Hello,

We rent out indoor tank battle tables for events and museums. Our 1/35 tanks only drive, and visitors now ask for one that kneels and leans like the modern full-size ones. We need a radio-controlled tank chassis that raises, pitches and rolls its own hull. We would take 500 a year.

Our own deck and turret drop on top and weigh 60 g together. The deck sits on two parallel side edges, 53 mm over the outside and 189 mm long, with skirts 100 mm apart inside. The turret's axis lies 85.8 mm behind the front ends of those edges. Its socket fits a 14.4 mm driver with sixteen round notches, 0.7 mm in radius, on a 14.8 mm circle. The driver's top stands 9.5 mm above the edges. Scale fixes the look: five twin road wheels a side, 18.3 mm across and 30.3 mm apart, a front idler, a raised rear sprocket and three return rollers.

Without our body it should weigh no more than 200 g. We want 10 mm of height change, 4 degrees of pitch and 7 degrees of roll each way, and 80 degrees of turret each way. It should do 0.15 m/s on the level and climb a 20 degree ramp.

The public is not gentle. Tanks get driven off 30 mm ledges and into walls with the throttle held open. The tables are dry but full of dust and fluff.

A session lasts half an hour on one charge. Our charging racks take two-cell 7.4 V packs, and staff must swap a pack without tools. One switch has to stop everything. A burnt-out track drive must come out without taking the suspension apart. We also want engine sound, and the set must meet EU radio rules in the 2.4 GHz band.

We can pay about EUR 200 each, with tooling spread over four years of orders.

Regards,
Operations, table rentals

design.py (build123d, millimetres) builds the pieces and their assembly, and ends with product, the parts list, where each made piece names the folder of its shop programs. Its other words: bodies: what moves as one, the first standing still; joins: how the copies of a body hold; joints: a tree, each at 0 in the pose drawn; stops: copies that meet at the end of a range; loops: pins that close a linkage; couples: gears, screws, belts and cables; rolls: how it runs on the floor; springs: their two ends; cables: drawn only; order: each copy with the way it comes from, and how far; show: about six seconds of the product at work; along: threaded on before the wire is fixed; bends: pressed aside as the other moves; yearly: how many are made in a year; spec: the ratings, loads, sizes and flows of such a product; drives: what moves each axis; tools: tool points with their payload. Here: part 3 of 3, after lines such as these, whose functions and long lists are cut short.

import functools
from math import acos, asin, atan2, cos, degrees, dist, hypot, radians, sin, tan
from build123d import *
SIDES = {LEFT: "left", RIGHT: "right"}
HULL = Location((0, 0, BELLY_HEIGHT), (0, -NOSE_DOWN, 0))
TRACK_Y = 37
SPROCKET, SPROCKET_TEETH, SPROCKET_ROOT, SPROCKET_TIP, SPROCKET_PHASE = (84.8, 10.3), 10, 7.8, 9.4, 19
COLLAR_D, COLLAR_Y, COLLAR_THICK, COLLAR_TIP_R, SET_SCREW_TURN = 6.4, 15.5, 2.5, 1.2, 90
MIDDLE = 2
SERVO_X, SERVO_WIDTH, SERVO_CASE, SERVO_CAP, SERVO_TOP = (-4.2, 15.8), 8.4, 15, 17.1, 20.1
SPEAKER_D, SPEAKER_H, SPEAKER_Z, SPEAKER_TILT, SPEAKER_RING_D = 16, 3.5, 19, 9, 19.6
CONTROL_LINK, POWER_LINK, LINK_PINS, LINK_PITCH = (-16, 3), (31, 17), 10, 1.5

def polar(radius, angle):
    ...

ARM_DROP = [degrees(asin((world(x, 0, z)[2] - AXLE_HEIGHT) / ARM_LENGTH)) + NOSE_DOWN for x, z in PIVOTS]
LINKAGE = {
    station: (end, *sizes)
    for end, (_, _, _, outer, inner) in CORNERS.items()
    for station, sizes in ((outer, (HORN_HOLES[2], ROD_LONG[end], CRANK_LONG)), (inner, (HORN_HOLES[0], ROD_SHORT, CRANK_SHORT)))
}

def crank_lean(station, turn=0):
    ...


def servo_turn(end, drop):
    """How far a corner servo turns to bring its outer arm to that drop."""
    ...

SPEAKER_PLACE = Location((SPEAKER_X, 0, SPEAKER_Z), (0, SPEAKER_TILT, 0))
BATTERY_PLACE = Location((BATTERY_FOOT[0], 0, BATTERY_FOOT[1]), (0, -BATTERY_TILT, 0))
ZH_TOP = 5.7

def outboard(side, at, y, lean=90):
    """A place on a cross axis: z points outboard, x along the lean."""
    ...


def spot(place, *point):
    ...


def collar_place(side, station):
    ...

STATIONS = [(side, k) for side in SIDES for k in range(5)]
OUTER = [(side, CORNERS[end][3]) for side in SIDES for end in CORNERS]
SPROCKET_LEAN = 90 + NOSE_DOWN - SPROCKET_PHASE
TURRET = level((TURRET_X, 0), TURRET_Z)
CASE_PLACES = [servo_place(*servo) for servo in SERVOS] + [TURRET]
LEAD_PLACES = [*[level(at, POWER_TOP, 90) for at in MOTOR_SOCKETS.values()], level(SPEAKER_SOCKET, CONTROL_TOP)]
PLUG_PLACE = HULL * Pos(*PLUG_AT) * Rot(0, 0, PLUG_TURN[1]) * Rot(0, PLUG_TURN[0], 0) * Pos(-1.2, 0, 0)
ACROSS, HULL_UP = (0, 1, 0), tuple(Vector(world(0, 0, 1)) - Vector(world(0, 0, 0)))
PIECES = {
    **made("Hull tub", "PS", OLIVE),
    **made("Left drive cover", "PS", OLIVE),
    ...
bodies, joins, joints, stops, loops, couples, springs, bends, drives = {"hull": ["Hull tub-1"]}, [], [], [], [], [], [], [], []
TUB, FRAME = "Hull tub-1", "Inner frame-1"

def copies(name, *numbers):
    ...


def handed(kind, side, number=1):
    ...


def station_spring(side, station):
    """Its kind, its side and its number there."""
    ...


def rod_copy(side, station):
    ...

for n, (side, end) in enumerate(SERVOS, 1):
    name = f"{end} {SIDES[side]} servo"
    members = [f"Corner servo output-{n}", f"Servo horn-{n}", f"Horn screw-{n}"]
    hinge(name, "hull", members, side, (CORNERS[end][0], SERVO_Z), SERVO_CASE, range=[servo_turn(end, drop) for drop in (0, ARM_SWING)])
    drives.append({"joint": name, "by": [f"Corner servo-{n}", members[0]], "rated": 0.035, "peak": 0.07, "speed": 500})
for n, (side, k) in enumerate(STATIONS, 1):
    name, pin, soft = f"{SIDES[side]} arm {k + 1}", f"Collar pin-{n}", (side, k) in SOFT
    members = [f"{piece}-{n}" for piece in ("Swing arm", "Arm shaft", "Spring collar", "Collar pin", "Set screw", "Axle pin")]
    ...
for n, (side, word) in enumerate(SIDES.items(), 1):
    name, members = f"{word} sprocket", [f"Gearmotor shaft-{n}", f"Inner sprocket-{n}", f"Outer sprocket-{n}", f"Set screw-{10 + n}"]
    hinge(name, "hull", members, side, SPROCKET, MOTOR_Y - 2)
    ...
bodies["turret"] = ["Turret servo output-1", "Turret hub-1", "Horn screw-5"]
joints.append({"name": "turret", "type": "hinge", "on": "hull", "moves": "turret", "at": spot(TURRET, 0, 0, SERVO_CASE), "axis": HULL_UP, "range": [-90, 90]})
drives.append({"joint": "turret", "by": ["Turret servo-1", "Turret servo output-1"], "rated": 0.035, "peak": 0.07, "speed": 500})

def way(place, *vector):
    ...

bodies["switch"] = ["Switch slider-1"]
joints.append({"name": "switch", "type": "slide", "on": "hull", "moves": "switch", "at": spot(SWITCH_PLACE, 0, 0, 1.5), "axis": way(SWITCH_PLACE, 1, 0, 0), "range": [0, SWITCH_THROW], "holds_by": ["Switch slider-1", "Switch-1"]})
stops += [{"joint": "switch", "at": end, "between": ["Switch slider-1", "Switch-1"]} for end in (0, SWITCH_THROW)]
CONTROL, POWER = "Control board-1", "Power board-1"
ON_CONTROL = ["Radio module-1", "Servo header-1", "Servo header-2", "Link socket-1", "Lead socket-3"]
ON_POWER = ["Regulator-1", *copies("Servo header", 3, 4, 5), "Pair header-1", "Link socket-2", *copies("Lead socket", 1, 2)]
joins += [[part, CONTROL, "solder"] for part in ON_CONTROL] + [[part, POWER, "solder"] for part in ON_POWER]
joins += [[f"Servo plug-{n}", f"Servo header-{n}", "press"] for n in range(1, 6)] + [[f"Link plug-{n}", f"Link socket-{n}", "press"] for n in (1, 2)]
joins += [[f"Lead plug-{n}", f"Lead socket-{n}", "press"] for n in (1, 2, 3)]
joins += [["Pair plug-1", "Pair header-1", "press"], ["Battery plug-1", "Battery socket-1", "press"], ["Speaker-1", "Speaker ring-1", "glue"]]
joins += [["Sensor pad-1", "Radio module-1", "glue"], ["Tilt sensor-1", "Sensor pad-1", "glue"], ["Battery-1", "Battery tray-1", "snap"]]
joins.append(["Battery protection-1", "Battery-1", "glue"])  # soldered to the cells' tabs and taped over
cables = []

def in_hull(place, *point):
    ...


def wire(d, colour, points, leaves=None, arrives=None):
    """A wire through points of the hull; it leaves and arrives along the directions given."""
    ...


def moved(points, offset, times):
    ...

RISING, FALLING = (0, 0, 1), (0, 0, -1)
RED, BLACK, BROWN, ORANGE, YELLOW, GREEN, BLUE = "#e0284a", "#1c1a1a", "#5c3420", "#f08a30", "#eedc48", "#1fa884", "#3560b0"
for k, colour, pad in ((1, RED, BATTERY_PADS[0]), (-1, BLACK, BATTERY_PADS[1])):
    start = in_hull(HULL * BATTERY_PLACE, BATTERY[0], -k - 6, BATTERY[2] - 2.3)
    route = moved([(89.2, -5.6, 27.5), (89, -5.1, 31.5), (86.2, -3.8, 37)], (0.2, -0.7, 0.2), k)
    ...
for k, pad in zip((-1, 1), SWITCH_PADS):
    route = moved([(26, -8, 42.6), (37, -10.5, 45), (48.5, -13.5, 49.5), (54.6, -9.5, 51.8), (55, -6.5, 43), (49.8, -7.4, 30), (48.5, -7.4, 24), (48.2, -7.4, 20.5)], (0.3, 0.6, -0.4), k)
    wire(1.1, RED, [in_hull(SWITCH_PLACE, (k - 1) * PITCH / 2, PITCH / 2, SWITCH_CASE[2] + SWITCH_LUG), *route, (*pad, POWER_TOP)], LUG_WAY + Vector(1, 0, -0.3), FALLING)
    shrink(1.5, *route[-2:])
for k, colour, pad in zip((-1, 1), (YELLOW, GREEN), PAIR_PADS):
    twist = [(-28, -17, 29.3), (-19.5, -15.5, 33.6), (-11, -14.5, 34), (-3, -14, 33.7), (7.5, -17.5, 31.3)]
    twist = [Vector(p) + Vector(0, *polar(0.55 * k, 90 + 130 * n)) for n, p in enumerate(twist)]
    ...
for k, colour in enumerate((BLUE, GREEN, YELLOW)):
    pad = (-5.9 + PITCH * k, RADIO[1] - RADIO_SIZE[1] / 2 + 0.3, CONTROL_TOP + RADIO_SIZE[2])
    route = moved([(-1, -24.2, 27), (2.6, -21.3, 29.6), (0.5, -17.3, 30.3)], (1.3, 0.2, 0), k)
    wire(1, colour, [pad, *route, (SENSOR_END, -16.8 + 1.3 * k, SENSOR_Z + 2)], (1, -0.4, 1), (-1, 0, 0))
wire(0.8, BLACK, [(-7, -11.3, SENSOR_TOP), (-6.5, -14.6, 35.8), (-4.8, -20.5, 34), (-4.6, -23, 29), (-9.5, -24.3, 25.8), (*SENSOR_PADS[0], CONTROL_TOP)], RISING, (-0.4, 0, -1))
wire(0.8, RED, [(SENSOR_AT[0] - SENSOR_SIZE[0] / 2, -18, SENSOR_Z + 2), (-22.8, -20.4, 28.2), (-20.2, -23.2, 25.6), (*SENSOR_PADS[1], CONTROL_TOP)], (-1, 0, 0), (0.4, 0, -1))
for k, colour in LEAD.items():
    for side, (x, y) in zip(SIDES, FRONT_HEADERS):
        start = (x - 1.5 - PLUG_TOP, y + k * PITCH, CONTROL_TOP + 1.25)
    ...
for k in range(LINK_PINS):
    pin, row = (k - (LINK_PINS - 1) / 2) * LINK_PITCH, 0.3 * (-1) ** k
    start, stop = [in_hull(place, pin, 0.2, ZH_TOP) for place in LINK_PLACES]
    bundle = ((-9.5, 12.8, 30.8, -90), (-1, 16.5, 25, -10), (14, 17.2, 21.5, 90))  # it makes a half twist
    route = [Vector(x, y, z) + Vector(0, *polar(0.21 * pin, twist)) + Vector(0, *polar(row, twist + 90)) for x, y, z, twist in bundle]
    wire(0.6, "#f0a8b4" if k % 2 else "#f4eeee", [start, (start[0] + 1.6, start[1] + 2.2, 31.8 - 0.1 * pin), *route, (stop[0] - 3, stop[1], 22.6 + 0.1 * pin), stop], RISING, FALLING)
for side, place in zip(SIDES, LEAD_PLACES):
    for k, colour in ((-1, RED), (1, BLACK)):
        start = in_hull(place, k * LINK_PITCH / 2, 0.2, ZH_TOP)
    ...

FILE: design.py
for k, colour in ((-1, RED), (1, BLACK)):
    start = in_hull(LEAD_PLACES[2], k * LINK_PITCH / 2, 0.2, ZH_TOP)
    route = moved([(-25.2, 14, 30.3), (-25.6, 16.4, 26), (-28, 17.6, 18), (-38, 17, 15.5), (-53, 13.5, 16)], (0.4, 0, -0.3), k)
    wire(0.5, colour, [start, *route, in_hull(HULL * SPEAKER_PLACE, k, SPEAKER_D / 2, -2.3)], RISING, (0, -1, 0))


def put(names, direction, travel=15):
    return {"put": names, "from": direction, "travel": travel}


def lowered(names, side, slide):
    """Down into the tub, then outward by slide."""
    return {"put": names, "path": [(0, -side * slide, 0), tuple(Vector(HULL_UP) * 30)]}


def built(name, first, *steps):
    return {"group": name, "steps": [{"put": first}, *steps]}


order = [{"put": [TUB]}]
for n, (side, word) in enumerate(SIDES.items(), 1):
    out, inward = (0, side, 0), (0, -side, 0)
    order += [
        put([*copies("Pivot sleeve", *range(5 * n - 4, 5 * n + 1)), f"Idler stud-{n}", f"Spring peg-{n}"], out),
        put([f"Spring anchor-{n}", handed("Idler spring", side)], inward, 12),
    ]

# Each Z-bend is hooked into its horn while that is loose; in the tub, each crank then slides onto its sleeve and its rod's leg at once.
frame_steps = []
for n, place in enumerate(CASE_PLACES, 1):
    axis = way(place, 0, 0, 1)
    unit = [f"Corner servo-{n}", f"Corner servo output-{n}"] if n < 5 else ["Turret servo-1", "Turret servo output-1"]
    frame_steps += [put(unit, axis), put(copies("Small screw", 2 * n - 1, 2 * n), axis, 6)]
    if n < 5:
        hooked = built(f"horn {n}", [f"Servo horn-{n}"], {"put": [rod_copy(*OUTER[n - 1])], "in_place": "threaded"})
        frame_steps += [hooked, put([f"@horn {n}"], axis, 6), put([f"Horn screw-{n}", f"Short pushrod-{n}"], axis, 8)]
order += [
    built("servo frame", [FRAME], *frame_steps),
    put(["@servo frame"], HULL_UP, 30),
    put(copies("Tapping screw", 1, 2, 3, 4), HULL_UP, 25),
]
for n, (side, word) in enumerate(SIDES.items(), 1):
    out, inward, pair = (0, side, 0), (0, -side, 0), (2 * n - 1, 2 * n)
    five, three = range(5 * n - 4, 5 * n + 1), range(3 * n - 2, 3 * n + 1)
    order += [
        lowered([*copies("Long crank", *pair), *copies("Short crank", *pair)], side, 7),
        lowered([handed(*station_spring(side, k)) for k in range(5)], side, 4.7),
    ]
    # The sleeve holds crank, spring and shaft. The collar's pin picks up the spring's leg, winds it, and slides in behind the shoulder.
    for m in five:
        order += [
            built(f"arm {m}", [f"Swing arm-{m}"], put([f"Arm shaft-{m}"], out, 18)),
            put([f"@arm {m}"], out, 20),
            built(f"collar {m}", [f"Spring collar-{m}"], put([f"Collar pin-{m}"], out, 6)),
            lowered([f"@collar {m}"], side, 2.4),
            put([f"Set screw-{m}"], way(collar_place(*STATIONS[m - 1]), *polar(1, SET_SCREW_TURN), 0), 5),
        ]
    order += [
        built(f"{word} lever", [f"{word.title()} idler lever-1"], *[put([f"Bearing inner ring-{m}", f"Bearing outer ring-{m}"], inward, 8) for m in pair[::-1]]),
        lowered([f"@{word} lever"], side, 18.8),
        built(f"{word} drive", [f"{word.title()} drive cover-1"], put([f"Gearmotor-{n}", f"Gearmotor shaft-{n}"], inward), put(copies("Motor screw", *pair), out, 6)),
        put([f"@{word} drive"], out, 30),
        put(copies("Cover screw", *pair), out, 6),
        put([f"Inner sprocket-{n}", f"Roller spacer-{n}", *copies("Inner wheel", *five, 10 + n)], out),
        put([f"Set screw-{10 + n}"], way(outboard(side, SPROCKET, TRACK_Y, SPROCKET_LEAN), 1, 0, 0), 10),
        put([f"Outer sprocket-{n}", *copies("Return roller", *three), *copies("Outer wheel", *five, 10 + n)], out),
        put(copies("Axle pin", *five, 10 + n, *[12 + m for m in three]), out),
        put(copies("Hub cap", *five, 10 + n), out),
    ]
order += [
    put(["Speaker ring-1", "Battery tray-1"], HULL_UP, 25),
    put(copies("Small screw", 11, 12) + copies("Tapping screw", 5, 6), HULL_UP, 25),
    put(["Speaker-1"], way(HULL * SPEAKER_PLACE, 0, 0, 1)),
    built("control", [CONTROL], put(ON_CONTROL, HULL_UP)),
    built("power", [POWER], put(ON_POWER, HULL_UP)),
    put(["@control"], HULL_UP),
    put(["@power"], HULL_UP, 25),
    put(copies("Tapping screw", 7, 8, 9, 10, 11), HULL_UP, 25),
    put(["Turret hub-1", "Sensor pad-1"], HULL_UP),
    put(["Horn screw-5", "Tilt sensor-1"], HULL_UP),
    put(copies("Servo plug", 1, 2), way(HULL, -1, 0, 0), 8),
    put([*copies("Servo plug", 3, 4, 5), "Pair plug-1", *copies("Link plug", 1, 2), *copies("Lead plug", 1, 2, 3)], HULL_UP),
    {"put": copies("Track", 1, 2), "in_place": "wound"},  # endless: slipped over the wheels with the arms raised and the idler pushed back
    put(["Battery-1", "Battery protection-1"], way(HULL * BATTERY_PLACE, 0, 0, 1), 20),
    put(["Switch-1", "Switch slider-1"], HULL_UP),  # the switch and the plug pair hang on their leads
    put(["Battery socket-1"], HULL_UP),
    put(["Battery plug-1"], way(PLUG_PLACE, -1, 0, 0), 8),
]


def posture(front_left, front_right, rear_left, rear_right):
    """Joint values that bring the four corner arms to these drops; the soft arms stay in line with them."""
    move = {}
    for word, front, rear in (("left", front_left, rear_left), ("right", front_right, rear_right)):
        turns = {"front": servo_turn("front", front), "rear": servo_turn("rear", rear)}
        move.update({f"{end} {word} servo": turn for end, turn in turns.items()})
        for k in (1, MIDDLE, 3):
            drop = degrees(asin(((4 - k) * sin(radians(front)) + k * sin(radians(rear))) / 4))
            driven = crank_lean(k, turns[LINKAGE[k][0]]) - crank_lean(k) if k in LINKAGE else 0
            move[f"{word} arm {k + 1}"] = drop - ARM_DROP[k] - driven
    return move


def tracks(left, right):
    return {"left sprocket": -left, "right sprocket": -right}


FRONT, REAR = ARM_DROP[0], ARM_DROP[-1]
product = {
    "name": "RC tank chassis with active suspension",
    "yearly": 500,
    "pieces": PIECES,
    "bodies": bodies,
    "joins": joins,
    "joints": joints,
    "stops": stops,
    "loops": loops,
    "couples": couples,
    "springs": springs,
    "bends": bends,
    "drives": drives,
    "rolls": {"along": (-1, 0, 0), "wheels": [["left wheel 2", "Outer wheel-2"]], "driven_by": "left wheel 2"},
    "tools": [{"on": "Turret hub-1", "at": spot(TURRET, 0, 0, SERVO_TOP), "payload_kg": 0.06}],  # turret and deck; the deck rests on the tub's rim
    "cables": cables,
    "order": order,
    "show": [
        {"move": tracks(360, 360), "seconds": 1.4},
        {"move": {**posture(FRONT, FRONT, 4, 4), "turret": 60}, "seconds": 1},
        {"move": posture(1, 1, 4, 4), "seconds": 0.7},
        {"move": {**posture(1, FRONT, 4, REAR), "turret": -60}, "seconds": 1},
        {"move": {**posture(FRONT, FRONT, REAR, REAR), "turret": 0}, "seconds": 0.9},
        {"move": tracks(0, 0), "seconds": 1.4},
    ],
    "spec": {"grams": 170, "size": [199, 88, None], "volts": 7.4, "run_hours": 0.5},
}
